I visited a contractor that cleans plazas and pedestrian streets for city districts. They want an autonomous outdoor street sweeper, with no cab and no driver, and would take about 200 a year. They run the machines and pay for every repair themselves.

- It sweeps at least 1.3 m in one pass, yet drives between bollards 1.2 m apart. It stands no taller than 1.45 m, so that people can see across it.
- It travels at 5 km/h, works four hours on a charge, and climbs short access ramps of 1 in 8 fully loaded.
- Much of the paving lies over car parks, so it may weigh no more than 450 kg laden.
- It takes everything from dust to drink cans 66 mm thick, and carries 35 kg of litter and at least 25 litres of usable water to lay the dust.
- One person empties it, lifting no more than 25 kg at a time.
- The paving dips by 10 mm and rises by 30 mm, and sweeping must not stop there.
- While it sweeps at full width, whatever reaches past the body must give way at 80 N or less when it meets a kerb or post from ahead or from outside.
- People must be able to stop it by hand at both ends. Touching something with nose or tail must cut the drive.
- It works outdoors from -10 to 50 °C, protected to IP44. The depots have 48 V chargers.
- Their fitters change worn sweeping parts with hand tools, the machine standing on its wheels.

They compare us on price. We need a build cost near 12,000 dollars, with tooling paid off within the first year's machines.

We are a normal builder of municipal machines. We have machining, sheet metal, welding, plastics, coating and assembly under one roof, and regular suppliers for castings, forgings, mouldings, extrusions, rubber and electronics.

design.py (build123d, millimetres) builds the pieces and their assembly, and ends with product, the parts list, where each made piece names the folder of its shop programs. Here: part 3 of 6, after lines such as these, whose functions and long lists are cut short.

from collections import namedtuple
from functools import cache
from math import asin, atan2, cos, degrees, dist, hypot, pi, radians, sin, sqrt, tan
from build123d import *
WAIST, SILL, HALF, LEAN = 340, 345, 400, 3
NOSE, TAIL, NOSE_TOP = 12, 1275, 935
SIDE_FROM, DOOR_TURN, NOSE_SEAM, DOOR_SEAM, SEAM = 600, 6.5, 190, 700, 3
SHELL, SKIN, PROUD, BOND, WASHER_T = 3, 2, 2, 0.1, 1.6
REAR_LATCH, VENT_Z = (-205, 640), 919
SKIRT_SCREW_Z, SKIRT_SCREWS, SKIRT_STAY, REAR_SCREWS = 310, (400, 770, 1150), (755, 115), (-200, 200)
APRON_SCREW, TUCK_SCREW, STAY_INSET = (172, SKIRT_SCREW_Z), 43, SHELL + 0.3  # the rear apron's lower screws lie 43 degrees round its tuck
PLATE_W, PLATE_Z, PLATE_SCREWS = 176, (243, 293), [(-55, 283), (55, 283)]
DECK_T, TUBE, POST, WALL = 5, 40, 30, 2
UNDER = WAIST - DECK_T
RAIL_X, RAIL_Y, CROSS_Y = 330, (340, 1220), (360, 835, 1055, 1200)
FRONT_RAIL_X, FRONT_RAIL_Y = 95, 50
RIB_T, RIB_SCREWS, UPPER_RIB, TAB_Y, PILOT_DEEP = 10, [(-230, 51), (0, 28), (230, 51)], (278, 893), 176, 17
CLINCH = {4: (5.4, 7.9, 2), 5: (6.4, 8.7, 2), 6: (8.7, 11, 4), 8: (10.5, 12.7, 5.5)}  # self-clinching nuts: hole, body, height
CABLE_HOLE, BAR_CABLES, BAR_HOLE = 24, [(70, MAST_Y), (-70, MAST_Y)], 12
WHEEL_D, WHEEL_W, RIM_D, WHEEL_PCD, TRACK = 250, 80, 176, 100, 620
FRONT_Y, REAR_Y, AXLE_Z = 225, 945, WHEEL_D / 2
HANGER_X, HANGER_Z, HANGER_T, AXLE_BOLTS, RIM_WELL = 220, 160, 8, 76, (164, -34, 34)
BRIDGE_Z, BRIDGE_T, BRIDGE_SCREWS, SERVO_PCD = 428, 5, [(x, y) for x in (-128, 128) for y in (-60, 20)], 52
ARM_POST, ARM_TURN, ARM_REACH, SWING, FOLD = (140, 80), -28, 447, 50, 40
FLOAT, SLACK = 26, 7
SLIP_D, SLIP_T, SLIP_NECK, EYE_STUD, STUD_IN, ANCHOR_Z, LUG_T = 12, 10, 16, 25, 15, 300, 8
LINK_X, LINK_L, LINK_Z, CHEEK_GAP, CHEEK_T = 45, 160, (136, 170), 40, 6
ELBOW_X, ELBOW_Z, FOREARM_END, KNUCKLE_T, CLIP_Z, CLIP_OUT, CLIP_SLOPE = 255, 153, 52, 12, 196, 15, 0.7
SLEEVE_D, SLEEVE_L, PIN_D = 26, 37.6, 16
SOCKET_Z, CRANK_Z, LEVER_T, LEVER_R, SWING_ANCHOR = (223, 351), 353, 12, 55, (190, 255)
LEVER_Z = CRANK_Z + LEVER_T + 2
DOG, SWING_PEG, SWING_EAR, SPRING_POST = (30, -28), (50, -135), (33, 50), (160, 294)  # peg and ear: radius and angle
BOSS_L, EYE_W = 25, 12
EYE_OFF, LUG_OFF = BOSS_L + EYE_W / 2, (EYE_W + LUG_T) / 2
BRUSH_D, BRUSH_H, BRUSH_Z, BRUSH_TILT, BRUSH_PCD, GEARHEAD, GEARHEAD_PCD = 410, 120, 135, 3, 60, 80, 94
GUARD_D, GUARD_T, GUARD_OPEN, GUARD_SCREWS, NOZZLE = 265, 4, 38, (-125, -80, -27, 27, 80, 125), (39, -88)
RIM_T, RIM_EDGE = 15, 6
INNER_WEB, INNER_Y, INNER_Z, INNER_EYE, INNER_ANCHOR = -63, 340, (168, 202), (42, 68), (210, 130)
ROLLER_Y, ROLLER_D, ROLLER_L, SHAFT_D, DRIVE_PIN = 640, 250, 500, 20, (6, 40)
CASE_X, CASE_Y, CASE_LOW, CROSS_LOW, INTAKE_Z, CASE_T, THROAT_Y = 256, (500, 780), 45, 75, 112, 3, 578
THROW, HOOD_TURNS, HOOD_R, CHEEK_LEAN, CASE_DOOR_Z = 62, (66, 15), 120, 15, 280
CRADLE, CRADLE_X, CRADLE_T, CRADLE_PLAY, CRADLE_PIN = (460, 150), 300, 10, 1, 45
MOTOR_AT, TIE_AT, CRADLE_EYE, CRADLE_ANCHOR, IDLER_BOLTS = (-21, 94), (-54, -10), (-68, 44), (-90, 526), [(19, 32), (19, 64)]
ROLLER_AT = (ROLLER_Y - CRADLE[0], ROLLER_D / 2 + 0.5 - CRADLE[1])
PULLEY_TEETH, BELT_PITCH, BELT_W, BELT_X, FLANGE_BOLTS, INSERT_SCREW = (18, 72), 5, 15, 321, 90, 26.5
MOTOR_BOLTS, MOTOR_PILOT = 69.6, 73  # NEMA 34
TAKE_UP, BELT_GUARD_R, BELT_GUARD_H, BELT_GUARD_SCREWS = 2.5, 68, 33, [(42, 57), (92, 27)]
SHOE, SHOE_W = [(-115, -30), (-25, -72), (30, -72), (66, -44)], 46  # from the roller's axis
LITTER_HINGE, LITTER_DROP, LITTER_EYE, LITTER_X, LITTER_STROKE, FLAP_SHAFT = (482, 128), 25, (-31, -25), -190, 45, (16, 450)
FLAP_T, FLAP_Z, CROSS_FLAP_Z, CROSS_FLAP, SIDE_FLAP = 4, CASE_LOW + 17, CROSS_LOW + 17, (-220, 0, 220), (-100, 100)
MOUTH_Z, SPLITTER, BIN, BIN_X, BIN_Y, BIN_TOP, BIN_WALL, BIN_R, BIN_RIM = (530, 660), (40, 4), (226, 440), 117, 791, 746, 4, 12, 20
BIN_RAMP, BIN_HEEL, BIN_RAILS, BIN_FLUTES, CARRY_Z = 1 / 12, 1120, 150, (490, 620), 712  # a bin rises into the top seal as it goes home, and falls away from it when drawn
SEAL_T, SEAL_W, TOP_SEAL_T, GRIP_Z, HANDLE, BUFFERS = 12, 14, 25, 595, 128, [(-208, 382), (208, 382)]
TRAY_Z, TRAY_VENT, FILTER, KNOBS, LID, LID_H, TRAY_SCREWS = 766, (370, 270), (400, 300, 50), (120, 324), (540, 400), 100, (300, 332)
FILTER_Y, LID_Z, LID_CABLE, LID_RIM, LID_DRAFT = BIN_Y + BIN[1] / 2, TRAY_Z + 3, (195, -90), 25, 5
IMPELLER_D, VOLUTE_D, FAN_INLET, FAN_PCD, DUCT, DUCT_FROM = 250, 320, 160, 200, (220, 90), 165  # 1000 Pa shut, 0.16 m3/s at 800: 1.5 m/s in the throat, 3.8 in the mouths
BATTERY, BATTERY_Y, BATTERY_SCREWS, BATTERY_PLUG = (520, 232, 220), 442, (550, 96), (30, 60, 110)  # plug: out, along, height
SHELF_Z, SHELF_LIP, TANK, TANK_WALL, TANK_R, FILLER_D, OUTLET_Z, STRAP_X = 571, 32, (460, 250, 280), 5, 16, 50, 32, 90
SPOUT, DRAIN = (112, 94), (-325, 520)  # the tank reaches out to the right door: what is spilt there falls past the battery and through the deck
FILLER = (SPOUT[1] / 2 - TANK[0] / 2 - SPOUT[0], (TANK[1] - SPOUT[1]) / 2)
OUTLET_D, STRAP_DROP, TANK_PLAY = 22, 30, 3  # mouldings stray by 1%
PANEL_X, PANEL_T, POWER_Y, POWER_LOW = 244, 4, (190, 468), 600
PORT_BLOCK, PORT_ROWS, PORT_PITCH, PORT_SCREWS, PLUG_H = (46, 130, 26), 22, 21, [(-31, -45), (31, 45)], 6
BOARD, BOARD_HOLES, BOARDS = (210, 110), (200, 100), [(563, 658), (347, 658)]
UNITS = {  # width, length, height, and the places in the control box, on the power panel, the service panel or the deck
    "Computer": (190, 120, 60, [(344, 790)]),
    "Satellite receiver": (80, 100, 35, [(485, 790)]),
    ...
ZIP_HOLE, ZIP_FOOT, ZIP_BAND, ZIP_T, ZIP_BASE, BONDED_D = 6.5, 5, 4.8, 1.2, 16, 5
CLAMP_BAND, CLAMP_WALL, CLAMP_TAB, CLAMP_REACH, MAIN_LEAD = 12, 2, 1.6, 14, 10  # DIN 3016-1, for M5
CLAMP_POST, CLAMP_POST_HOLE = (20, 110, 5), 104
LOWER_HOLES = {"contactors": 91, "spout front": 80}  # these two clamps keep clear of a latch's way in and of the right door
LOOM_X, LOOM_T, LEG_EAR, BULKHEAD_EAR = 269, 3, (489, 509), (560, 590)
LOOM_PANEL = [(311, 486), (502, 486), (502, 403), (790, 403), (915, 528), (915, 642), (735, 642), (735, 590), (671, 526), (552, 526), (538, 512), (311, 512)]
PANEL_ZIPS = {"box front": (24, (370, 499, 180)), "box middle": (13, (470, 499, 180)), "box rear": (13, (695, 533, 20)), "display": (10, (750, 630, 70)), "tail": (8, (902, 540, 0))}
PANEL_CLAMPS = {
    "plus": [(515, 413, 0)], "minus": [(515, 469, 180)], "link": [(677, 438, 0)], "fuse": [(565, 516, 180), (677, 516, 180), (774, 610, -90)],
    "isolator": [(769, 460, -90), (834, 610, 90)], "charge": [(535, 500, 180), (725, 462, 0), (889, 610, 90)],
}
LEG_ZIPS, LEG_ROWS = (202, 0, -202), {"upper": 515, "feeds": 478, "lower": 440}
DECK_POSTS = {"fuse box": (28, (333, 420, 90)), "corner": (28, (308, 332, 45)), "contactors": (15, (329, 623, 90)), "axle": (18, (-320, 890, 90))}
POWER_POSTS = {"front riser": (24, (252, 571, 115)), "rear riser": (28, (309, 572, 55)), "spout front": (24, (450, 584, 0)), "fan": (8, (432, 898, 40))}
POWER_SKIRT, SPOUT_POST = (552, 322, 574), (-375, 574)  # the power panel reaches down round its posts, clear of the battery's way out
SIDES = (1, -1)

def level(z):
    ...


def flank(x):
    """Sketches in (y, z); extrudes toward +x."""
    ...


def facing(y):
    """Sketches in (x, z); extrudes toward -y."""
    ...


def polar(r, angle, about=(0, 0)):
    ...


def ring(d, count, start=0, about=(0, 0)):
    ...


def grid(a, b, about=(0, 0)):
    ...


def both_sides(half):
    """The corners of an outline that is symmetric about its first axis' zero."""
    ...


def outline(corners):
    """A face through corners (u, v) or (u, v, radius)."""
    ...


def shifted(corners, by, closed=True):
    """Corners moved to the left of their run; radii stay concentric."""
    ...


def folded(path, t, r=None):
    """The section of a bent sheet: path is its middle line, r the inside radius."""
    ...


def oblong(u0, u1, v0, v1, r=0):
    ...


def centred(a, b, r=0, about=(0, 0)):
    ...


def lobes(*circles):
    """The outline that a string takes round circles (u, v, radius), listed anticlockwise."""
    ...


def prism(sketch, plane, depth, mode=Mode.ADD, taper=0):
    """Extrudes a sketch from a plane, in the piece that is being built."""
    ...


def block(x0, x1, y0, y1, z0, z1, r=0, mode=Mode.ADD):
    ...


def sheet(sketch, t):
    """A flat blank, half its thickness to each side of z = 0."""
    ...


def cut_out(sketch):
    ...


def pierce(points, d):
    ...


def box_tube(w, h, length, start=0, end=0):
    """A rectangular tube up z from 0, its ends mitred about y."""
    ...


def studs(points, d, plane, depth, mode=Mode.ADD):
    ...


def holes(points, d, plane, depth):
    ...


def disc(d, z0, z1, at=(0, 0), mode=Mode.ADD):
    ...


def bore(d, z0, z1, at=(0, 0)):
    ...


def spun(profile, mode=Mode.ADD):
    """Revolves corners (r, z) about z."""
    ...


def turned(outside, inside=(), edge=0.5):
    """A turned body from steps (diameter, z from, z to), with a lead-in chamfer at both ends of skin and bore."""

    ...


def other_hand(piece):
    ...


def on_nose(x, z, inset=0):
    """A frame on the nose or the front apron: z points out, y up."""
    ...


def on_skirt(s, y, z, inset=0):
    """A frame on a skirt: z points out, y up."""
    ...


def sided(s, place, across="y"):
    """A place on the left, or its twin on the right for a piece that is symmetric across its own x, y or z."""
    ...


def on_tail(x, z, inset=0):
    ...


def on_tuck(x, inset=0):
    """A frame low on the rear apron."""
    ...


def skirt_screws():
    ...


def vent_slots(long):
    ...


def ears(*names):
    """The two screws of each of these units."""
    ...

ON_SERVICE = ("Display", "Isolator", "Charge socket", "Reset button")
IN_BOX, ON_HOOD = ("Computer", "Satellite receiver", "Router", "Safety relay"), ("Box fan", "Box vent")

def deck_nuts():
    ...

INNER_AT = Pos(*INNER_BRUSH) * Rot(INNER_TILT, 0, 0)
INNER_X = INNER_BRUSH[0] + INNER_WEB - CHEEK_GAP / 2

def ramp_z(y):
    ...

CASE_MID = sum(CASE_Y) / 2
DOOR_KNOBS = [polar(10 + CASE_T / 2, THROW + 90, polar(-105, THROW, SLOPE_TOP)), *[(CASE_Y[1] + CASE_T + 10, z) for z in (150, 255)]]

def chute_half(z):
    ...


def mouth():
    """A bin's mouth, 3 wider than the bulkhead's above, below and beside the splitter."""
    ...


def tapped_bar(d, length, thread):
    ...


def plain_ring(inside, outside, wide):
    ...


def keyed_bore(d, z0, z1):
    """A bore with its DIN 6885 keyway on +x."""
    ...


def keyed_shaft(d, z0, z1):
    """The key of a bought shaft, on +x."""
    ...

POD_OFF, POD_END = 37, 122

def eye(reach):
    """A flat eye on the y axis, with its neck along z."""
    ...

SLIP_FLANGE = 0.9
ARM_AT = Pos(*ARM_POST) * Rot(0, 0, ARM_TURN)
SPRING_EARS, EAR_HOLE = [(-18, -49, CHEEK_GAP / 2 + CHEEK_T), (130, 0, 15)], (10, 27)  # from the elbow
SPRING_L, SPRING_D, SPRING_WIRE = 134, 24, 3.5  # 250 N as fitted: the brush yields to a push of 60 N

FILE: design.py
RELIEF_EARS = [(LINK_X + 24, 162), (LINK_X + 179, 144)]  # the same spring, askew beside the links, bears 29 N of the head's 70
SWING_SPRING_L = 180  # 230 N spread, 380 N swung in: the arm yields to a side push of about 35 N


def spring_ear(leg, heel):
    u, v = EAR_HOLE
    with BuildPart() as p:
        sheet(outline([(-heel, -leg), (8, -leg), (8, v - 7, 2), (u + 7.5, v - 7, 6.5), (u + 7.5, v + 7, 6.5), (-8, v + 7, 12)]), 5)
        pierce([EAR_HOLE], 6.5)
    return p.part


def make_spring_ear():
    return spring_ear(0, 8)


def make_spring_post():
    return spring_ear(LEVER_Z + LEVER_T - WAIST, 16)


def make_elbow_spring():
    return plain_ring(SPRING_D - 2 * SPRING_WIRE, SPRING_D, SPRING_L)


def make_swing_spring():
    return plain_ring(SPRING_D - 2 * SPRING_WIRE, SPRING_D, SWING_SPRING_L)


def gearhead_holes(d):
    pierce(ring(GEARHEAD_PCD, 4, 45), d)
    pierce([(0, 0)], 34.4)


def make_motor_bracket():
    floor = -GUARD_T - 2.5
    corner = ((2.5 - FOREARM_END - floor * sin(radians(BRUSH_TILT))) / cos(radians(BRUSH_TILT)), floor)
    with BuildPart() as p:
        prism(folded([polar(48, 90 + BRUSH_TILT, corner), corner, (44, floor)], 5), facing(43), 86)
        gearhead_holes(5)
    return p.part


def guard_gap():
    return outline([polar(200, 180 - GUARD_OPEN), (-200, 0), polar(200, 180 + GUARD_OPEN), polar(80, 180 + GUARD_OPEN), (-41, -49), (-41, 49), polar(80, 180 - GUARD_OPEN)])


def guard_screws():
    return [polar(GUARD_D / 2 - 19, angle) for angle in GUARD_SCREWS]


def make_guard_plate():
    with BuildPart() as p:
        disc(GUARD_D - 18, -GUARD_T / 2, GUARD_T / 2)
        cut_out(guard_gap())
        for a in (-95, 0, 95):
            cut_out(outline([(*polar(r, a + turn), 7) for r, turn in ((58, -28), (98, -20), (102, 0), (98, 20), (58, 28))]))
        gearhead_holes(5.5)
        pierce(guard_screws(), 4.5)
        pierce([NOZZLE], 6.6)
    return p.part


def make_guard_rim():
    """The rubbing strip that meets the kerb."""
    with BuildPart() as p:
        disc(GUARD_D, -RIM_T, 0)
        bore(GUARD_D - 56, -RIM_T, 0)
        fillet(p.faces().sort_by(Axis.Z)[-1].outer_wire().edges(), RIM_EDGE)
        cut_out(guard_gap())
        pierce(guard_screws(), 3.3)
    return p.part


def make_nozzle():
    with BuildPart() as p:
        disc(6, -12, 0)
        prism(outline(ring(15, 6)), level(0), 22)
        studs([(0, 14)], 9, flank(0), 32)
    return p.part


def make_brush_motor():
    """An 80 mm gearhead: four M5 on a circle of 94."""
    with BuildPart() as p:
        prism(centred(GEARHEAD, GEARHEAD, 6), level(0), 45)
        turned([(34, -3, 45), (62, 45, 118), (65, 118, 138)], edge=2)
        studs([(0, 124)], 16, flank(-37), 74)
        holes(ring(GEARHEAD_PCD, 4, 45), 5.5, level(0), 45)
        bore(20.1, -3, 30)
    return p.part


def make_brush_shaft():
    with BuildPart() as p:
        turned([(14.98, -29.5, -10), (20, -10, 29.9)])
        keyed_shaft(15, -28, -11)
        bore(5, -29.5, -15)
    return p.part


def make_brush_hub():
    with BuildPart() as p:
        turned([(78, -30, -18), (32, -18, -10)], [(15, -30, -10)])
        keyed_bore(15, -30, -10)
        holes(ring(BRUSH_PCD, 3), 8, level(-30), 12)
    return p.part


def make_disc_brush():
    """Three M8 on a circle of 60."""
    tufts = 60

    def fringe(r, deep):
        return outline([polar(r - deep * (k % 2), 180 * k / tufts) for k in range(2 * tufts)])

    with BuildPart() as p:
        loft([level(-BRUSH_H) * fringe(BRUSH_D / 2, 9), level(-38) * fringe(106, 4)], ruled=True)
        spun([(0, -BRUSH_H), (BRUSH_D / 2 - 32, -BRUSH_H), (80, -44), (0, -44)], Mode.SUBTRACT)
        disc(216, -44, -30)
        bore(30, -44, -30)
        holes(ring(BRUSH_PCD, 3), 9, level(-44), 14)
    return p.part


@cache
def make_left_link():
    """The carrier of an inner brush; two parallel bars keep its tilt at every height."""
    pivots = [tuple((INNER_AT.inverse() * Pos(0, INNER_Y - LINK_L, z)).position)[1:] for z in INNER_Z]
    (y0, z0), (y1, z1) = pivots
    with BuildPart() as p:
        prism(folded([(INNER_WEB + 2.5, 30), (INNER_WEB + 2.5, -2.5), (44, -2.5)], 5), facing(44), 88)
        prism(outline([(-44, 12), (44, 12), (44, 30), (y1 + 18, z1 + 17, 12), (y1 - 17, z1 + 17, 14), (y0 - 17, z0 - 14, 10)]), flank(INNER_WEB), 5)
        holes(pivots, 12, flank(INNER_WEB), 5)
        gearhead_holes(5)
    return p.part


def make_right_link():
    return other_hand(make_left_link())


# ---------------------------------------------------------------- roller and its cradle
SHOE_LINE = [(ROLLER_AT[0] + u, ROLLER_AT[1] + v) for u, v in SHOE]
IDLER_X = CRADLE_X + 2 * CRADLE_T
SHAFT_PINS = (ROLLER_L / 2 - 9, BELT_X + 13)


def make_drive_arm():
    """The motor slides in slots to tension the belt."""
    (y, z), edge = MOTOR_AT, shifted(SHOE_LINE, CASE_T / 2, False)
    sole = [edge[0], *[(*corner, CASE_T) for corner in edge[1:-1]], edge[-1]]
    with BuildPart() as p:
        sheet(outline([(-76, -34, 20), *sole, (edge[-1][0], ROLLER_AT[1] + 34, 20), (y + 52, z + 49, 8), (-72, z + 49, 8)]), CRADLE_T)
        for (u, v), r in ((MOTOR_AT, MOTOR_PILOT / 2 + 0.15), *[(bolt, 3.6) for bolt in grid(MOTOR_BOLTS, MOTOR_BOLTS, MOTOR_AT)]):
            cut_out(lobes((u - TAKE_UP, v, r), (u + TAKE_UP, v, r)))
        pivot_holes()
        bearing_holes()
        pierce(BELT_GUARD_SCREWS, 6)
    return p.part


def pivot_holes():
    pierce([(0, 0)], SLEEVE_D + 0.2)
    pierce([TIE_AT], 12)


def bearing_holes():
    pierce([ROLLER_AT], 32)
    pierce(grid(FLANGE_BOLTS, 0, ROLLER_AT), 10)


def make_skid_shoe():
    """Under the belt guard: a stone lifts the floating cradle by it."""
    with BuildPart() as p:
        prism(folded(SHOE_LINE, CASE_T), level(0), SHOE_W)
    return p.part


def make_idler_stub():
    with BuildPart() as p:
        sheet(outline([(-76, -34, 20), (32, -26, 12), (32, 78, 8), (2, 78, 12), (-76, 12, 20)]), CRADLE_T)
        pivot_holes()
        pierce(IDLER_BOLTS, 10)
    return p.part


def make_idler_arm():
    """Comes off sideways with its bearing, past the cradle lug."""
    y, z = ROLLER_AT
    with BuildPart() as p:
        sheet(outline([(5, 19, 4), (22, 17, 4), (y - 55, z - 28, 20), (y + 62, z - 28, 12), (y + 62, z + 28, 12), (y - 40, z + 28, 30), (32, 78, 10), (5, 78, 8)]), CRADLE_T)
        pierce(IDLER_BOLTS, 10.5)
        bearing_holes()
    return p.part


def make_cradle_lever():
    with BuildPart() as p:
        sheet(lobes((*TIE_AT, 25), (*CRADLE_EYE, 12)), LUG_T)
        pierce([TIE_AT], 34.2)
        pierce([CRADLE_EYE], 8)
    return p.part


def belt_guard_body(inset=0, below=0):
    draft = 4
    grow = below * tan(radians(draft)) - inset
    with BuildPart() as p:
        prism(lobes((*MOTOR_AT, 35 + grow), (*ROLLER_AT, BELT_GUARD_R + grow)), level(-below), BELT_GUARD_H + below - inset, taper=draft)
        fillet(p.faces().sort_by(Axis.Z)[-1].edges(), 9 - inset)
    return p.part


def make_belt_guard():
    with BuildPart() as p:
        add(belt_guard_body())
        add(belt_guard_body(SHELL, 1), mode=Mode.SUBTRACT)
        holes(BELT_GUARD_SCREWS, 7, level(0), BELT_GUARD_H)
        split(bisect_by=level(4))  # its rim passes over the motor's washers, and lets grit out
    return p.part


def make_cradle_tie():
    return plain_ring(28, 34, 2 * CRADLE_X)


def make_roller():
    """Eight chevron rows of tufts on a core that slides onto the shaft; a slot in its end takes the drive pin."""
    pitch = ROLLER_L / 10
    with BuildPart() as p:
        turned([(100, -ROLLER_L / 2, ROLLER_L / 2)], [(SHAFT_D + 0.3, -ROLLER_L / 2, ROLLER_L / 2)], edge=2)
        prism(centred(DRIVE_PIN[0] + 0.4, DRIVE_PIN[1] + 4), level(SHAFT_PINS[0] - DRIVE_PIN[0] / 2 - 0.1), 20, Mode.SUBTRACT)
        for k in range(10):
            rows = [45 * row + 7 * abs(k - 4.5) for row in range(8)]
            tufts = [outline([polar(46, a - 6), polar(ROLLER_D / 2, a - 5), polar(ROLLER_D / 2, a + 5), polar(46, a + 6)]) for a in rows]
            extrude([level(pitch * (k - 5) + 2) * tuft for tuft in tufts], pitch - 4)
    return p.part


def make_roller_shaft():
    with BuildPart() as p:
        disc(SHAFT_D, -IDLER_X - 33, BELT_X + 18)
        holes([(0, z) for z in SHAFT_PINS], DRIVE_PIN[0], facing(SHAFT_D), 2 * SHAFT_D)
    return p.part


def make_roller_spacer():
    return plain_ring(SHAFT_D + 1, SHAFT_D + 5, IDLER_X - ROLLER_L / 2 - 0.5)


def star_knob(d, length):
    with BuildPart() as p:
        turned([(d, -length, 0), (2 * d + 2, 0, 10)])
        prism(outline([(*polar(16 - 5 * (k % 2), 36 * k), 2) for k in range(10)]), level(9), 10)
    return p.part


def make_flange_bearing():
    """UCFL204."""
    with BuildPart() as p:
        prism(lobes((-FLANGE_BOLTS / 2, 0, 11.5), (0, -1, 29), (FLANGE_BOLTS / 2, 0, 11.5), (0, 1, 29)), level(0), 11)
        disc(56, 11, 22)
        bore(29.1, 0, 25)
        pierce(grid(FLANGE_BOLTS, 0), 11.5)
    return p.part


def make_bearing_insert():
    with BuildPart() as p:
        turned([(29, 0, 31)], [(SHAFT_D + 0.02, 0, 31)])
        holes([(0, INSERT_SCREW)], 5, facing(SHAFT_D), SHAFT_D)
    return p.part


def make_roller_motor():
    with BuildPart() as p:
        prism(centred(86, 86, 8), level(-170), 170)
        disc(MOTOR_PILOT, 0, 2)
        studs([(0, -26)], 16, flank(-49), 6)
        holes(grid(MOTOR_BOLTS, MOTOR_BOLTS), 6, level(-12), 12)
        bore(14.1, -60, 2)
    return p.part


def make_roller_motor_shaft():
    with BuildPart() as p:
        turned([(13.98, -59.9, 36)])
        keyed_shaft(14, 12, 34)
    return p.part


def tip_d(teeth):
    return teeth * BELT_PITCH / pi - 1.14


def make_motor_pulley():
    """5MGT, flanged. The teeth of pulleys and belt are left out"""
    with BuildPart() as p:
        turned([(33, -10, -8.5), (tip_d(PULLEY_TEETH[0]), -8.5, 8.5), (33, 8.5, 10), (28, 10, 17)], [(14, -10, 17)])
        keyed_bore(14, -10, 17)
        holes([(0, 13)], 5, facing(0), 20)
    return p.part


def make_roller_pulley():
    """Without flanges, so that the belt slides on from the side."""
    with BuildPart() as p:
        turned([(tip_d(PULLEY_TEETH[1]), -8.5, 8.5), (DRIVE_PIN[1], 8.5, 18)], [(SHAFT_D + 0.02, -8.5, 18)])
        holes([(0, SHAFT_PINS[1] - BELT_X)], DRIVE_PIN[0], facing(30), 60)
    return p.part


def make_belt():
    with BuildPart() as p:
        for back, mode in ((1.9, Mode.ADD), (0, Mode.SUBTRACT)):
            prism(lobes(*[(*middle, tip_d(teeth) / 2 + back) for middle, teeth in zip((MOTOR_AT, ROLLER_AT), PULLEY_TEETH)]), level(-BELT_W / 2), BELT_W, mode)
    return p.part


# ---------------------------------------------------------------- bin, filter, fan and water
def bin_body(inset=0):
    """Its floor slopes with the rails, down to a level heel; there is room for the fingers behind its handle."""
    back = BIN_Y + BIN[1]
    side = [(BIN_Y, ramp_z(BIN_Y)), (BIN_HEEL, ramp_z(BIN_HEEL)), (back, ramp_z(BIN_HEEL)), (back, BIN_TOP), (BIN_Y, BIN_TOP)]
    with BuildPart() as grip:
        prism(centred(80 + 2 * inset, 70 + 2 * inset, 24 + inset, (0, GRIP_Z)), facing(BIN_Y + BIN[1] + 1), 31 + inset, taper=5)
        fillet(grip.faces().sort_by(Axis.Y)[0].edges(), 10 + inset)
    with BuildPart() as p:
        prism(outline(shifted([(*corner, BIN_R + 1) for corner in side], inset)), flank(inset - BIN[0] / 2), BIN[0] - 2 * inset)
        fillet([e for f in p.faces().filter_by(Axis.X) for e in f.edges()], BIN_R - inset)
        holes([(s * (BIN[0] / 2 + 36), z) for s in SIDES for z in BIN_FLUTES], 80 + 2 * inset, facing(TAIL), TAIL)
        add(grip.part, mode=Mode.SUBTRACT)
        fillet(p.faces().sort_by(Axis.Y)[-1].inner_wires()[0].edges(), 12 - inset)
    return p.part


def bin_opening():
    return centred(BIN[0] - 2 * BIN_RIM, BIN[1] - 2 * BIN_RIM, 10, (0, FILTER_Y))


def make_bin():
    """One of a pair, open at the top: 34 litres, and 20 kg in the hand when full."""
    with BuildPart() as p:
        add(bin_body())
        add(bin_body(BIN_WALL), mode=Mode.SUBTRACT)
        prism(mouth(), facing(BIN_Y + 10), 20, Mode.SUBTRACT)
        prism(bin_opening(), level(BIN_TOP - 10), 20, Mode.SUBTRACT)
        holes(grid(HANDLE, 0, (0, GRIP_Z)), 6, facing(BIN_Y + BIN[1]), 10)
        holes([(0, CARRY_Z)], 6, facing(BIN_Y + BIN[1]), BIN[1])
    return p.part


def make_carry_bar():
    """Runs the length of the bin's opening, over its load."""
    return tapped_bar(20, BIN[1] - 2 * BIN_WALL, 5)


def make_bin_handle():
    with BuildPart() as p:
        prism(folded([(-HANDLE / 2, 0), (-HANDLE / 2, 25), (HANDLE / 2, 25), (HANDLE / 2, 0)], 12, 6), facing(9), 18)
        holes(grid(HANDLE, 0), 5, level(0), 10)
    return p.part


def make_bin_buffer():
    """The rear door presses each bin home through one of these."""
    with BuildPart() as p:
        turned([(40, 0, 45)], [(22, 0, 45)], edge=2)
    return p.part


def make_tray_seal():
    with BuildPart() as p:
        sheet(centred(2 * BIN_X + BIN[0], BIN[1], 15, (0, FILTER_Y)), TOP_SEAL_T)
        for s in SIDES:
            cut_out(Pos(s * BIN_X, 0) * bin_opening())
    return p.part


def make_filter():
    w, l, h = FILTER
    with BuildPart() as p:
        block(-w / 2, w / 2, -l / 2, l / 2, 0, h)
        block(15 - w / 2, w / 2 - 15, 15 - l / 2, l / 2 - 15, 0, h, mode=Mode.SUBTRACT)
        pleats = [(10 - w / 2 + (w - 20) * k / 38, 4 + (h - 14) * (k % 2)) for k in range(39)]
        prism(outline([*pleats, *[(x, z + 6) for x, z in reversed(pleats)]]), facing(l / 2 - 10), l - 20)
    return p.part


def make_shaker_frame():
    with BuildPart() as p:
        sheet(centred(KNOBS[0] + 30, KNOBS[1] + 18, 10), 3)
        pierce(grid(70, 190), 58)
        pierce(grid(*KNOBS), 7)
        pierce(grid(0, 64), CLINCH[4][0])
    return p.part


def make_shaker():
    with BuildPart() as p:
        block(-22, 22, -38, 38, 0, 3)
        studs([(0, 21)], 40, flank(-42), 84)
        holes(grid(0, 64), 4.5, level(0), 3)
    return p.part


def lid_body(inset=0):
    with BuildPart() as p:
        prism(centred(LID[0] - 2 * (LID_RIM + inset), LID[1] - 20 - 2 * inset, 40 - inset), level(0), LID_H - inset, taper=LID_DRAFT)
        fillet(p.faces().sort_by(Axis.Z)[-1].edges(), 20 - inset)
    return p.part


def make_filter_lid():
    with BuildPart() as p:
        prism(centred(*LID), level(0), SHELL)
        add(lid_body())
        add(lid_body(SHELL), mode=Mode.SUBTRACT)
        bore(FAN_INLET, 0, LID_H)
        bore(BAR_HOLE, 0, LID_H, LID_CABLE)
        holes(ring(FAN_PCD, 4, 45), 5.5, level(0), LID_H)
    return p.part


FAN_OUT = VENT_Z - LID_Z - LID_H


def make_fan():
    with BuildPart() as p:
        disc(VOLUTE_D, 0, 96)
        disc(110, 96, 104)
        prism(centred(DUCT[0] - 4.2, DUCT[1] - 4.2, 2, (0, FAN_OUT)), facing(DUCT_FROM + 25), 90)
        studs([(0, 60)], 14, flank(-VOLUTE_D / 2 - PLUG_H), 10)
        bore(VOLUTE_D - 10, 10, 90)
        bore(FAN_INLET - 6, 0, 10)
        bore(12.1, 86, 100)
        prism(centred(DUCT[0] - 10, DUCT[1] - 12, 2, (0, FAN_OUT)), facing(DUCT_FROM + 25), 90, Mode.SUBTRACT)
        holes(ring(FAN_PCD, 4, 45), 5, level(0), 9)
    return p.part


def make_impeller():
    eye_r, tip_r = FAN_INLET / 2, IMPELLER_D / 2 - 1
    with BuildPart() as p:
        disc(IMPELLER_D, 76, 80)
        disc(12, 80, 99.9)
        extrude([level(14) * outline([polar(eye_r, a), polar(tip_r, a - 30), polar(tip_r, a - 28), polar(eye_r, a + 3)]) for a in range(0, 360, 40)], 62)
    return p.part


DUCT_L = TAIL - 9 - FILTER_Y - DUCT_FROM


def make_exhaust_duct():
    """Flat ventilation duct, 220 by 90."""
    with BuildPart() as p:
        box_tube(*DUCT, DUCT_L)
    return p.part


def make_duct_grille():
    with BuildPart() as p:
        sheet(centred(DUCT[0] + 6, DUCT[1] + 6, 5), SHELL)
        for slot in vent_slots(DUCT[0] / 2 - 6):
            cut_out(slot)
    return p.part


def make_tank_shelf():
    half = TANK[0] / 2 + TANK_PLAY + 1.5
    with BuildPart() as p:
        prism(folded([(-half, SHELF_LIP), (-half, -1.5), (half, -1.5), (half, SHELF_LIP)], 3), facing(TANK[1] / 2), TANK[1])
        block(-HALF, 8 - half, TANK[1] / 2 - SPOUT[1] - 24, TANK[1], -3, SHELF_LIP, mode=Mode.SUBTRACT)
    return p.part


def make_shelf_leg():
    with BuildPart() as p:
        sheet(oblong(10 - TANK[0] / 2, TANK[0] / 2 - 10, WAIST, SHELF_Z - 3), 3)
        sheet(oblong(0, LOOM_X - LOOM_T, *LEG_EAR), 3)
        pierce([(x, z) for x in LEG_ZIPS for z in LEG_ROWS.values()], ZIP_HOLE)
        pierce(grid(2 * STRAP_X, 0, (0, SHELF_Z - STRAP_DROP)), CLINCH[6][0])
        for s in SIDES:
            cut_out(centred(160, 110, 20, (s * 105, WAIST + 105)))
    return p.part


def make_tank_pad():
    with BuildPart() as p:
        prism(centred(100, 15), level(0), 4)
    return p.part


def tank_body(inset=0):
    x, y, r = TANK[0] / 2, TANK[1] / 2, TANK_R + 5
    corners = [(-x, -y), (x, -y), (x, y), (-x - SPOUT[0], y), (-x - SPOUT[0], y - SPOUT[1]), (-x, y - SPOUT[1])]
    with BuildPart() as p:
        prism(outline(shifted([(*corner, r) for corner in corners], inset)), level(inset), TANK[2] - 2 * inset)
        fillet([e for f in p.faces().filter_by(Axis.Z) for e in f.edges()], TANK_R - inset)
    return p.part


def make_tank():
    with BuildPart() as p:
        add(tank_body())
        add(tank_body(TANK_WALL), mode=Mode.SUBTRACT)
        bore(FILLER_D, TANK[2] - 10, TANK[2], FILLER)
        holes([(FILLER[0], OUTLET_Z)], OUTLET_D, facing(TANK[1] / 2), 10)
    return p.part


OUTLET = Plane((FILLER[0], BATTERY_Y + TANK[1] / 2, SHELF_Z + OUTLET_Z), (1, 0, 0), (0, 1, 0))


def make_tank_strap():
    half, top, r = TANK[1] / 2 + 1, TANK[2] + 1, TANK_R + 1
    with BuildPart() as p:
        prism(folded([(-half, -STRAP_DROP - 16), (-half, top, r), (half, top, r), (half, -STRAP_DROP - 16)], 2), flank(-15), 30)
        prism(lobes((0, -STRAP_DROP - 4, 3.5), (0, 4 - STRAP_DROP, 3.5)), facing(half + 5), 2 * half + 10, Mode.SUBTRACT)
    return p.part

def make_tank_cap():
    with BuildPart() as p:
        turned([(FILLER_D + 1.4, -14, 0), (66, 0, 14)], edge=2)
        bore(41, -14, 8)
        bore(2, 8, 14)
    return p.part


def make_strainer():
    """Its barb catches behind the rubber bush, which its neck squeezes by a sixth. Tube of 8 outside pushes into its collet."""
    with BuildPart() as p:
        spun([(3, -50), (6.5, -50), (6.5, -18), (8.5, -11.5), (8, -11.5), (8, 0), (12, 0), (12, 9), (7.5, 9), (7.5, 25), (4.05, 25), (4.05, 9), (3, 9)])
    return p.part


# ---------------------------------------------------------------- electrics
def make_battery():
    """No bare poles: its leads leave by a touch-proof plug on the left end. A grip is sunk in each end."""
    (w, l, h), (out, along, z) = BATTERY, BATTERY_PLUG
    with BuildPart() as p:
        prism(centred(w, l, 8), level(0), h)
        prism(centred(BATTERY_SCREWS[0] + 24, BATTERY_SCREWS[1] + 30, 6), level(0), 5)
        pierce(grid(*BATTERY_SCREWS), 9)
        prism(centred(along, 56, 4, (0, z)), flank(w / 2), out)
        for x in (-w / 2, w / 2 - 25):
            prism(centred(110, 30, 12, (0, h - 40)), flank(x), 25, Mode.SUBTRACT)
    return p.part


def sockets_of(name):
    """A row along each end of a unit's face, the lower or front row first. The fuse box has its rows along its sides."""
    w, l, *_ = UNITS[name]
    if name == "Fuse box":
        return [(x, 24 * (k - 2)) for x in (-12, 12) for k in range(5)]
    pitch = 10 if name in IN_BOX else 16
    count = 0 if name in (*ON_SERVICE, *ON_HOOD) else (w - 2) // pitch
    return [(pitch * (k - (count - 1) / 2), way * (l / 2 - 9)) for way in (-1, 1) for k in range(count)]


def cased_unit(name, fins=0, knob=0):
    """A bought unit in its case, with an ear at each end and its keyed sockets."""
    w, l, h, _ = UNITS[name]
    with BuildPart() as p:
        prism(centred(w, l, 3), level(0), h)
        prism(centred(min(w, 40) - 8, l + 26, 3), level(0), 3)
        pierce(grid(0, l + 14), 4.5)
        for k in range(fins):
            prism(centred(w / fins / 2, 0.36 * l, 0, (w * ((k + 0.5) / fins - 0.5) * 0.9, 0)), level(h - 8), 8, Mode.SUBTRACT)
        if knob:
            disc(knob, h, h + 14)
        if sockets_of(name):
            studs(sockets_of(name), 8 if name in IN_BOX else 14, level(h), PLUG_H)
    return p.part


PORTS = [(row * PORT_ROWS / 2, PORT_PITCH * (2.5 - k)) for k in range(6) for row in SIDES]


def make_socket_block():
    """Twelve M12 sockets outside, and their headers inside, facing the cover."""
    w, l, deep = PORT_BLOCK
    with BuildPart() as p:
        prism(centred(w, l, 2), level(-deep), deep)
        prism(centred(w + 28, l + 8, 4), level(0), 3)
        studs(PORTS, 14, level(3), 2 * PLUG_H)
        pierce(PORT_SCREWS, 4.5)
    return p.part


def board_holes(middle=(0, 0)):
    return [*grid(*BOARD_HOLES, middle), *grid(0, BOARD_HOLES[1], middle)]


def make_driver_board():
    """The bare board; its parts come with the layout."""
    with BuildPart() as p:
        prism(centred(*BOARD), level(0), 1.6)
        pierce(board_holes(), 3.2)
    return p.part


def panel_clamp_screws():
    return [seat[:2] for seats in PANEL_CLAMPS.values() for seat in seats]


def make_loom_panel():
    """Welded to the ears of the shelf's legs and the bulkhead. It carries the battery's leads and the looms under the control box."""
    with BuildPart() as p:
        sheet(outline([(*corner, 5) for corner in LOOM_PANEL]), LOOM_T)
        pierce([seat[:2] for _, seat in PANEL_ZIPS.values()], ZIP_HOLE)
        pierce(panel_clamp_screws(), CLINCH[5][0])
    return p.part


def make_clamp_post():
    wide, high, t = CLAMP_POST
    with BuildPart() as p:
        sheet(outline(both_sides([(wide / 2, 0), (wide / 2, high, 8)])), t)
        pierce([(0, high) for high in (CLAMP_POST_HOLE, *LOWER_HOLES.values())], 5)
    return p.part


# ---------------------------------------------------------------- standard parts
ACROSS_FLATS = {3: 5.5, 4: 7, 5: 8, 6: 10, 8: 13, 10: 16, 12: 18, 20: 30, 22: 27, 24: 36}


def hexagon(across):
    return outline(ring(across / cos(radians(30)), 6))


def cap_screw(d, length):
    with BuildPart() as p:
        turned([(d, -length, 0), (8.5 if d == 5 else ACROSS_FLATS[d], 0, d)], edge=0.1 * d)
        prism(hexagon(0.8 * d), level(0.45 * d), d, Mode.SUBTRACT)
    return p.part


def button_screw(d, length, head):
    with BuildPart() as p:
        spun([(0, -length), (d / 2, -length), (d / 2, 0), (head / 2, 0), (head / 2, 0.15 * d), (0.4 * d, 0.55 * d), (0, 0.55 * d)])
        prism(hexagon(0.6 * d), level(0.15 * d), d, Mode.SUBTRACT)
    return p.part


def thumb_screw(d, length):
    with BuildPart() as p:
        turned([(d, -length, 0), (4 * d, 0, 5)])
    return p.part


def tapping_screw(d, length):
    with BuildPart() as p:
        spun([(0, -length), (0.1 * d, -length), (d / 2, 0.8 * d - length), (d / 2, 0), (0.95 * d, 0), (0.95 * d, 0.48 * d), (0.62 * d, 0.83 * d), (0, 0.83 * d)])
    return p.part


def hex_bolt(d, length):
    with BuildPart() as p:
        disc(d, -length, 0)
        prism(hexagon(ACROSS_FLATS[d]), level(0), 0.64 * d)
    return p.part


def nut(d, high):
    with BuildPart() as p:
        prism(hexagon(ACROSS_FLATS[d]), level(0), high)
        bore(d, 0, high)
    return p.part


def clinch_nut(d):
    hole, body, high = CLINCH[d]
    with BuildPart() as p:
        disc(hole, -0.9, 0)
        disc(body, 0, high)
        bore(d, -1, high)
    return p.part


def make_rib_insert():
    with BuildPart() as p:
        disc(7, -RIB_T, 0)
        bore(6, -RIB_T, 0)
    return p.part


def spring_pin(d, length):
    with BuildPart() as p:
        turned([(d + 0.04, 0, length)], [(0.625 * d, 0, length)])
    return p.part


def spacer(d, length, stud):
    """A hexagon spacer with a stud below and a thread above."""
    with BuildPart() as p:
        prism(hexagon(ACROSS_FLATS[d]), level(0), length)
        disc(d, -stud, 0)
        bore(d, length - 2.2 * d, length)
    return p.part


def set_screw(d, length):
    with BuildPart() as p:
        turned([(d, -length, 0)])
        prism(hexagon(d / 2), level(-d / 2), d, Mode.SUBTRACT)
    return p.part


def dowel(d, length):
    with BuildPart() as p:
        turned([(d, 0, length)], edge=0.1 * d)
    return p.part


def e_clip():
    with BuildPart() as p:
        disc(23, 0, 1.3)
        bore(12, 0, 1.3)
        block(0, 12, -5.2, 5.2, 0, 1.3, mode=Mode.SUBTRACT)
    return p.part


def loop_round(d, middle, wall, wide):
    studs([middle], d + 2 * wall, flank(-wide / 2), wide)
    holes([middle], d, flank(-wide), 2 * wide)


def cable_tie(d, wall):
    """Drawn tight round a bundle of diameter d; its sprung foot is drawn pressed flat"""
    barb = -wall - 0.2
    with BuildPart() as p:
        spun([(0, barb - 3), (2.6, barb - 3), (3.75, barb), (3.1, barb), (3.1, 0), (7, 0), (3, ZIP_FOOT - 0.5), (0, ZIP_FOOT - 0.5)])
        block(-1.5, 1.5, -5, 5, barb - 3, 0, mode=Mode.SUBTRACT)
        loop_round(d, (0, ZIP_FOOT + d / 2), ZIP_T, ZIP_BAND)
    return p.part


def make_bonded_tie():
    with BuildPart() as p:
        prism(centred(ZIP_BASE, ZIP_BASE, 2), level(0), 2)
        prism(centred(8, 8), level(0), ZIP_FOOT - 0.5)
        loop_round(BONDED_D, (0, ZIP_FOOT + BONDED_D / 2), ZIP_T, ZIP_BAND)
    return p.part


def clamp_eye(d):
    return d / 2 + CLAMP_REACH, d / 2 + CLAMP_WALL


def p_clamp(d):
    """DIN 3016-1, drawn shut; band and rubber lining are one"""
    half = CLAMP_BAND / 2
    with BuildPart() as p:
        prism(outline(both_sides([(half, -half, 4), (half, clamp_eye(d)[0])])), level(0), CLAMP_TAB)
        loop_round(d, clamp_eye(d), CLAMP_WALL, CLAMP_BAND)
        bore(5.3, 0, CLAMP_TAB)
    return p.part


# ---------------------------------------------------------------- how it goes together
AT, BODIES, PODS, LOOMS = {}, {"frame": []}, {}, {}
Hold = namedtuple("Hold", "loom bore eye")  # a tie or clamp; the loom passes along the x of its eye
JOINS, JOINTS, STOP_PAIRS, LOOPS, DRIVES, SPRINGS = [], [], [], [], [], []
X, Y, Z = Vector(1, 0, 0), Vector(0, 1, 0), Vector(0, 0, 1)
HAND = {1: "left", -1: "right"}


def seen(s, v):
    """A point or a direction of the left side, on side s."""
    v = Vector(v)
    return [round(s * v.X, 5), round(v.Y, 5), round(v.Z, 5)]


def at(plane, *offset):
    return Plane((plane.location if isinstance(plane, Plane) else plane) * Pos(*offset))


def spots(plane, points):
    return [at(plane, *point) for point in points]


def seat_on(plane, u, v, turn):
    return Plane(plane.location * Pos(u, v) * Rot(0, 0, turn))


def flipped(plane):
    return Plane(plane.origin, x_dir=plane.x_dir, z_dir=-plane.z_dir)


class Stage:
    """The steps that build one sub-assembly. Places and ways are given for the left side; s = -1 builds the right."""

    def __init__(self, name, body="frame", s=1, steps=None):
        self.name, self.body, self.s, self.steps = name, body, s, [] if steps is None else steps

    def side(self, s):
        return Stage(self.name, self.body, s, self.steps)

    def copy(self, piece, place, body=None, across="y", **joins):
        AT.setdefault(piece, []).append(sided(self.s, place, across).location)
        name = f"{piece}-{len(AT[piece])}"
        BODIES.setdefault(body or self.body, []).append(name)
        for how, others in joins.items():
            JOINS.extend([name, other, how] for other in ([others] if isinstance(others, str) else others))
        return name

    def bring(self, copies, *moves):
        """moves: the way out, from its place."""
        step = {"put": copies}
        if self.steps and len(moves) == 1:
            step |= {"from": seen(self.s, moves[0].normalized()), "travel": round(moves[0].length)}
        elif self.steps:
            step["path"] = [seen(self.s, move) for move in moves]
        self.steps.append(step)
        return copies

    def fit(self, piece, place, *moves, **words):
        """One copy; it comes along its own z unless moves are given."""
        return self.bring([self.copy(piece, place, **words)], *(moves or [at(place, 0, 0).z_dir * 80]))[0]

    def each(self, piece, planes, *moves, **words):
        return self.bring([self.copy(piece, plane, **words) for plane in planes], *(moves or [planes[0].z_dir * 30]))

    def screws(self, piece, plane, points, *moves, **words):
        return self.each(piece, spots(plane, points), *moves, **words)

    def washered(self, piece, planes, *moves, washer="Washer", **words):
        """Screws, each with its washer."""
        self.each(washer, planes, *moves, **words)
        self.each(piece, [plane.offset({"Large washer": 2, "Thick washer": 3, "Stalk washer": 1.2}.get(washer, WASHER_T)) for plane in planes], *moves, **words)

    def clinch(self, d, host, back, points):
        """Self-clinching nuts, pressed into the back of a sheet."""
        self.screws(f"Clinch nut M{d}", back, points, back.z_dir * 20, press=host)

    def holds(self, loom, d, seats, eye):
        LOOMS.setdefault(loom, []).extend(Hold(loom, d, sided(self.s, at(seat, 0, *eye))) for seat in seats)

    def ties(self, loom, d, host, seats, kind="Panel"):
        self.each(f"{kind} cable tie {d}", seats, seats[0].z_dir * 10, snap=host)
        self.holds(loom, d, seats, (0, ZIP_FOOT + d / 2))

    def bonded_ties(self, loom, host, seats):
        self.each("Bonded cable tie", seats, seats[0].z_dir * 10, glue=host)
        self.holds(loom, BONDED_D, seats, (0, ZIP_FOOT + BONDED_D / 2))

    def clamps(self, loom, d, seats):
        for seat in seats:
            self.fit(f"Cable clamp {d}", seat, seat.z_dir * 10)
            self.fit("Clamp screw", seat.offset(CLAMP_TAB), seat.z_dir * 12)
        self.holds(loom, d, seats, clamp_eye(d))

    def take(self, stage, *moves):
        groups = [step for step in stage.steps if "group" in step]
        self.steps[:0] = [*groups, {"group": stage.name, "steps": [step for step in stage.steps if "put" in step]}]
        self.bring(["@" + stage.name], *(moves or [Z]))

    def hinge(self, name, on, moves, point, axis, **more):
        JOINTS.append({"name": name, "type": "hinge", "on": on, "moves": moves, "at": seen(self.s, point), "axis": seen(self.s, Vector(axis) * self.s), **more})

    def slide(self, name, on, moves, point, axis, **more):
        JOINTS.append({"name": name, "type": "slide", "on": on, "moves": moves, "at": seen(self.s, point), "axis": seen(self.s, axis), **more})

    def loop(self, a, b, point, axis):
        LOOPS.append({"between": [a, b], "at": seen(self.s, point), "axis": seen(self.s, axis)})

    def bushes(self, sleeve, plane):
        for face in (plane, flipped(plane)):
            self.fit("Pivot bush", face.offset(SLEEVE_L / 2), face.z_dir * 30, press=sleeve)

    def eye_pin(self, point, pin, body, *moves):
        self.fit("Eye pin", Plane(point, z_dir=pin).offset(-EYE_W / 2), *moves, body=body)

    def actuator(self, name, on, anchor, moved, tip, pod, pin, stroke, *moves, **more):
        """A linear actuator, hung on its anchor; pod is the side of its motor, pin the side of the pins' heads."""
        along = (tip - anchor).normalized()
        side = pin.cross(along) * (1 if pin.cross(along).dot(pod) > 0 else -1)
        pair = self.bring([self.copy("Actuator", Plane(anchor, side, along), f"{name} actuator"), self.copy("Actuator rod", Plane(tip, side, along), f"{name} rod")], *moves)
        self.eye_pin(anchor, pin, on, *moves)
        self.strokes(name, on, Plane(anchor, side, along), pin, stroke, pair, **more)
        self.loop(f"{name} rod", moved, tip, pin)

    def lifter(self, name, on, anchor, moved, tip, pin, moves, eye_moves, stud=("Eye stud", EYE_STUD)):
        """An actuator that pushes a brush up by the end of a slot, and otherwise leaves it to float."""
        along, rod, slider = (tip - anchor).normalized(), f"{name} rod", f"{name} slider"
        side = pin.cross(along)
        slot = Plane(tip, side, -along)
        end = flipped(slot.offset(SLIP_NECK + stud[1] - STUD_IN))
        pair = self.bring([self.copy("Lift actuator", Plane(anchor, side, along), f"{name} actuator", "x"), self.copy("Lift rod", end, rod)], *moves)
        self.eye_pin(anchor, pin, on, pin * 78, *moves[1:])
        self.fit("Jam nut", end, along * 2, *moves, body=rod)
        link = Stage(f"{name} eye", rod, self.s)
        plate = link.fit("Slip eye", slot)
        link.fit(stud[0], slot.offset(SLIP_NECK), weld=plate)
        bush = link.fit("Slip bush", Plane(tip, side, -pin).offset(EYE_W / 2 - SLIP_FLANGE), body=slider)
        self.take(link, *eye_moves)
        self.eye_pin(tip, pin, moved, pin * 30, *eye_moves[1:])
        self.strokes(name, on, Plane(anchor, pin, along), pin, [-SLACK, FLOAT - SLACK], pair, after={f"{name} float": 0})
        self.slide(f"{name} float", rod, slider, tip, along, range=[0, FLOAT], after={f"{name} stroke": -SLACK}, holds_by="load")
        STOP_PAIRS.extend({"joint": f"{name} float", "at": travel, "between": [bush, plate]} for travel in (0, FLOAT))
        self.loop(slider, moved, tip, pin)

    def strokes(self, name, on, case, pin, stroke, pair, **more):
        """case: a frame on the anchor, z along the rod, x toward the motor."""
        self.hinge(f"{name} anchor", on, f"{name} actuator", case.origin, pin)
        self.slide(f"{name} stroke", f"{name} actuator", f"{name} rod", case.origin, case.z_dir, range=stroke, **more)
        drive(f"{name} stroke", pair, 750, 750, 12)
        PODS[name] = at(case, POD_OFF, 0, POD_END)

    def spring(self, piece, length, ears, bodies, *moves):
        hooks = [at(ear, *EAR_HOLE).origin for ear in ears]
        along = (hooks[1] - hooks[0]).normalized()
        ends = [(hooks[0] + hooks[1] + along * k * length) / 2 for k in (-1, 1)]
        copy = self.fit(piece, Plane(ends[0], ears[0].z_dir, along), *moves, body=bodies[0])
        SPRINGS.append({"copy": copy, "from": [bodies[0], seen(self.s, ends[0])], "to": [bodies[1], seen(self.s, ends[1])]})


def facing_ears(feet, up):
    """The places of two spring ears that stand on feet and point at each other."""
    side = (feet[1] - feet[0]).cross(up)
    return [Plane(foot, up.cross(side) * k, side * k) for foot, k in zip(feet, SIDES)]


def swing_ears():
    z = LEVER_Z + LEVER_T
    return facing_ears([Vector(*SPRING_POST, z), at(ARM_AT, *polar(*SWING_EAR), z).origin], Z)


def drive(joint, by, rated, peak, speed, **more):
    DRIVES.append({"joint": joint, "by": by, "rated": rated, "peak": peak, "speed": speed, **more})


def weld_housing(w, deck):
    sides = [w.fit(piece, flank(s * (CASE_X + CASE_T / 2)), -Z * 300, weld=deck) for s, piece in zip(SIDES, ("Case side", "Case lintel"))]
    front = w.fit("Case front", Location(), -Z * 300, weld=sides)
    back = w.fit("Case back", facing(CASE_Y[1] + CASE_T / 2), -Z * 300, weld=[deck, *sides])
    dress_case_side(w, sides[0])
    w.clinch(5, back, Plane((0, CASE_Y[1], CROSS_FLAP_Z), X, -Y), [(u, 0) for u in CROSS_FLAP])
    for point, wall in zip(DOOR_KNOBS, (front, back, back)):
        w.fit("Eye boss", at(flank(-CASE_X), *point), -X * 200, weld=wall)
    cheeks = []
    for h in map(w.side, SIDES):
        h.fit("Flap lug", at(flank(FLAP_SHAFT[1] / 2 + SLIP_FLANGE + 5.1), *LITTER_HINGE), -Z * 150, across="z", weld=front)
        cheeks.append(h.fit("Chute cheek", Pos(chute_half(WAIST), 0, WAIST) * Rot(0, -CHEEK_LEAN, 0) * flank(SKIN / 2).location, Z * 200, across="z", weld=deck))
    w.fit("Chute hood", Location(), -Y * 215, Z * 200, weld=cheeks)
    bulkhead = w.fit("Bulkhead", facing(CASE_Y[1] + CASE_T / 2), Z * 420, weld=[deck, *cheeks])
    w.fit("Splitter", Pos(0, CASE_Y[1] - sum(SPLITTER) / sqrt(2), MOUTH_Z[0] - 11) * Rot(0, 0, 45), -Z * 20, -Y * 5, -Z * 600, weld=bulkhead)


def dress_case_side(stage, side):
    stage.fit("Skirt stay", on_skirt(1, *SKIRT_STAY, SHELL), weld=side)
    stage.clinch(5, side, Plane((CASE_X, CASE_MID, FLAP_Z), Y, -X), [(u, 0) for u in SIDE_FLAP])


def clamp_posts():
    """Loom: its diameter, the foot of its post (y up the post, z toward the clamp), and the clamp's angle."""
    deck = {loom: (d, Plane((x, y, WAIST), (*polar(1, turn), 0), (*polar(1, turn - 90), 0)), 0) for loom, (d, (x, y, turn)) in DECK_POSTS.items()}
    power = {loom: (d, Plane((-PANEL_X, y, z), (0, *polar(1, turn)), (0, *polar(1, turn + 90))), 180 if turn else 0) for loom, (d, (y, z, turn)) in POWER_POSTS.items()}
    return {**deck, **power, "spout rear": (power["spout front"][0], Plane((SPOUT_POST[0], DOOR_SEAM - POST / 2, SPOUT_POST[1]), Z, X), -90)}


def weld_chassis():
    w = Stage("chassis")
    mid = UNDER - TUBE / 2
    deck = w.fit("Deck", level(WAIST - DECK_T / 2))
    w.clinch(8, deck, Plane((0, 0, UNDER), -X, -Z), deck_nuts())
    w.clinch(6, deck, Plane((0, FRONT_Y, UNDER), -X, -Z), BRIDGE_SCREWS)
    rails = {s: w.side(s).fit("Side rail", Plane((RAIL_X, RAIL_Y[0], mid), X, Y), -Z * 80, weld=deck) for s in SIDES}
    cross = [w.fit("Cross member", Plane((TUBE / 2 - RAIL_X, y, mid), -Z, X), -Z * 80, weld=[deck, *rails.values()]) for y in CROSS_Y]
    for s in SIDES:
        h = w.side(s)
        h.fit("Front rail", Plane((FRONT_RAIL_X, FRONT_RAIL_Y, mid), X, Y), -Z * 80, weld=[deck, cross[0]])
        socket = h.fit("Post socket", Pos(*ARM_POST), Z * 160, weld=deck)
        h.fit("Swing stop", ARM_AT * Pos(0, 0, SOCKET_Z[0] + 10) * Rot(0, 0, SWING_PEG[1] - SWING / 2 - 90), -Z * 80, across="x", weld=socket)
        h.fit("Spring post", swing_ears()[0], Z * 80, across="z", weld=deck)
        h.fit("Axle hanger", Pos(HANGER_X, REAR_Y, HANGER_Z), -Z * 150, weld=cross[1:3])
        hanger = h.fit("Cradle lug", at(flank(RAIL_X + 15), *CRADLE), -Z * 150, across="z", weld=rails[s])
        h.fit("Arch stay", skirt_screws()[-1].offset(-SHELL), weld=hanger)
        h.fit("Link lug", at(flank(INNER_X + CHEEK_GAP / 2 + 5), INNER_Y, 0), -Z * 200, across="z", weld=[deck, cross[0]])
        h.fit("Anchor lug", at(flank(INNER_ANCHOR[0] + LUG_OFF), INNER_ANCHOR[1], ANCHOR_Z), -Z * 200, across="z", weld=deck)
        h.fit("Eye boss", Pos(*SWING_ANCHOR, WAIST), weld=deck)
        for y in (APRON_SCREW[0], *SKIRT_SCREWS):
            h.fit("Skirt bracket", on_skirt(1, y, SKIRT_SCREW_Z, SHELL + 0.03), across="x", weld=deck)
        h.fit("Skirt bracket", on_tail(REAR_SCREWS[1], SKIRT_SCREW_Z, SHELL), across="x", weld=deck)
        h.fit("Apron stay", on_tuck(REAR_SCREWS[1], STAY_INSET), -Z * 150, across="x", weld=cross[3])
        h.fit("Apron bracket", on_nose(*PLATE_SCREWS[1], SHELL + 0.07), across="x", weld=deck)
        h.each("Bin rail", [flank(BIN_X + k * BIN_RAILS / 2) for k in SIDES], Z * 80, across="z", weld=deck)
    w.each("Bin guide", [flank(2 * k * BIN_X) for k in (-1, 0, 1)], Z * 80, weld=deck)
    for x, y in (CRADLE_ANCHOR, (LITTER_X, LITTER_PIN.Y)):
        w.fit("Anchor lug", at(flank(x - LUG_OFF), y, ANCHOR_Z), -Z * 300, weld=deck)
    weld_housing(w, deck)
    legs = []
    for k in SIDES:
        y = BATTERY_Y + k * (TANK[1] / 2 - 3)
        legs.append(w.fit("Shelf leg", facing(y + 1.5 * k), Z * 420, weld=deck))
        w.clinch(6, legs[-1], Plane((0, y, SHELF_Z - STRAP_DROP), X, -Y * k), grid(2 * STRAP_X, 0))
    w.fit("Tank shelf", Pos(0, BATTERY_Y, SHELF_Z), weld=legs)
    carrier = Stage("loom panel")
    panel = carrier.fit("Loom panel", flank(LOOM_X - LOOM_T / 2), weld=[*legs, "Bulkhead-1"])
    carrier.clinch(5, panel, flipped(flank(LOOM_X - LOOM_T)), [(y, -z) for y, z in panel_clamp_screws()])
    w.take(carrier, X * 200)
    w.each("Clamp post", [clamp_posts()[loom][1] for loom in DECK_POSTS], Z * 320, weld=deck)
    return w


def wheel(stage, plane, body):
    stage.bring([stage.copy("Tyre", plane, body), stage.copy("Rim", plane, body)], plane.z_dir * 150)
    stage.screws("Wheel bolt", plane.offset(3), ring(WHEEL_PCD, 4, 45), plane.z_dir * 60, body=body)


def fit_axle(line):
    hub = Plane((TRACK / 2, REAR_Y, AXLE_Z), Y, X)
    case = line.copy("Transaxle", Pos(0, REAR_Y, AXLE_Z))
    shafts = {s: line.side(s).copy("Half shaft", hub, f"{HAND[s]} wheel") for s in SIDES}
    line.bring([case, *shafts.values()], -Z * 250)
    bolts = grid(2 * HANGER_X, AXLE_BOLTS)
    line.screws("Axle bolt", flipped(Plane((0, REAR_Y, AXLE_Z + 23))), bolts, -Z * 150)
    line.screws("Axle nut", Plane((0, REAR_Y, HANGER_Z + HANGER_T)), bolts, Z * 60, X * 600)
    for s in SIDES:
        body = f"{HAND[s]} wheel"
        wheel(line.side(s), hub, body)
        line.side(s).hinge(body, "frame", body, hub.origin, X)
        drive(body, [case, shafts[s]], 26, 65, 750, brake=True, **{"with": f"{HAND[-s]} wheel"})
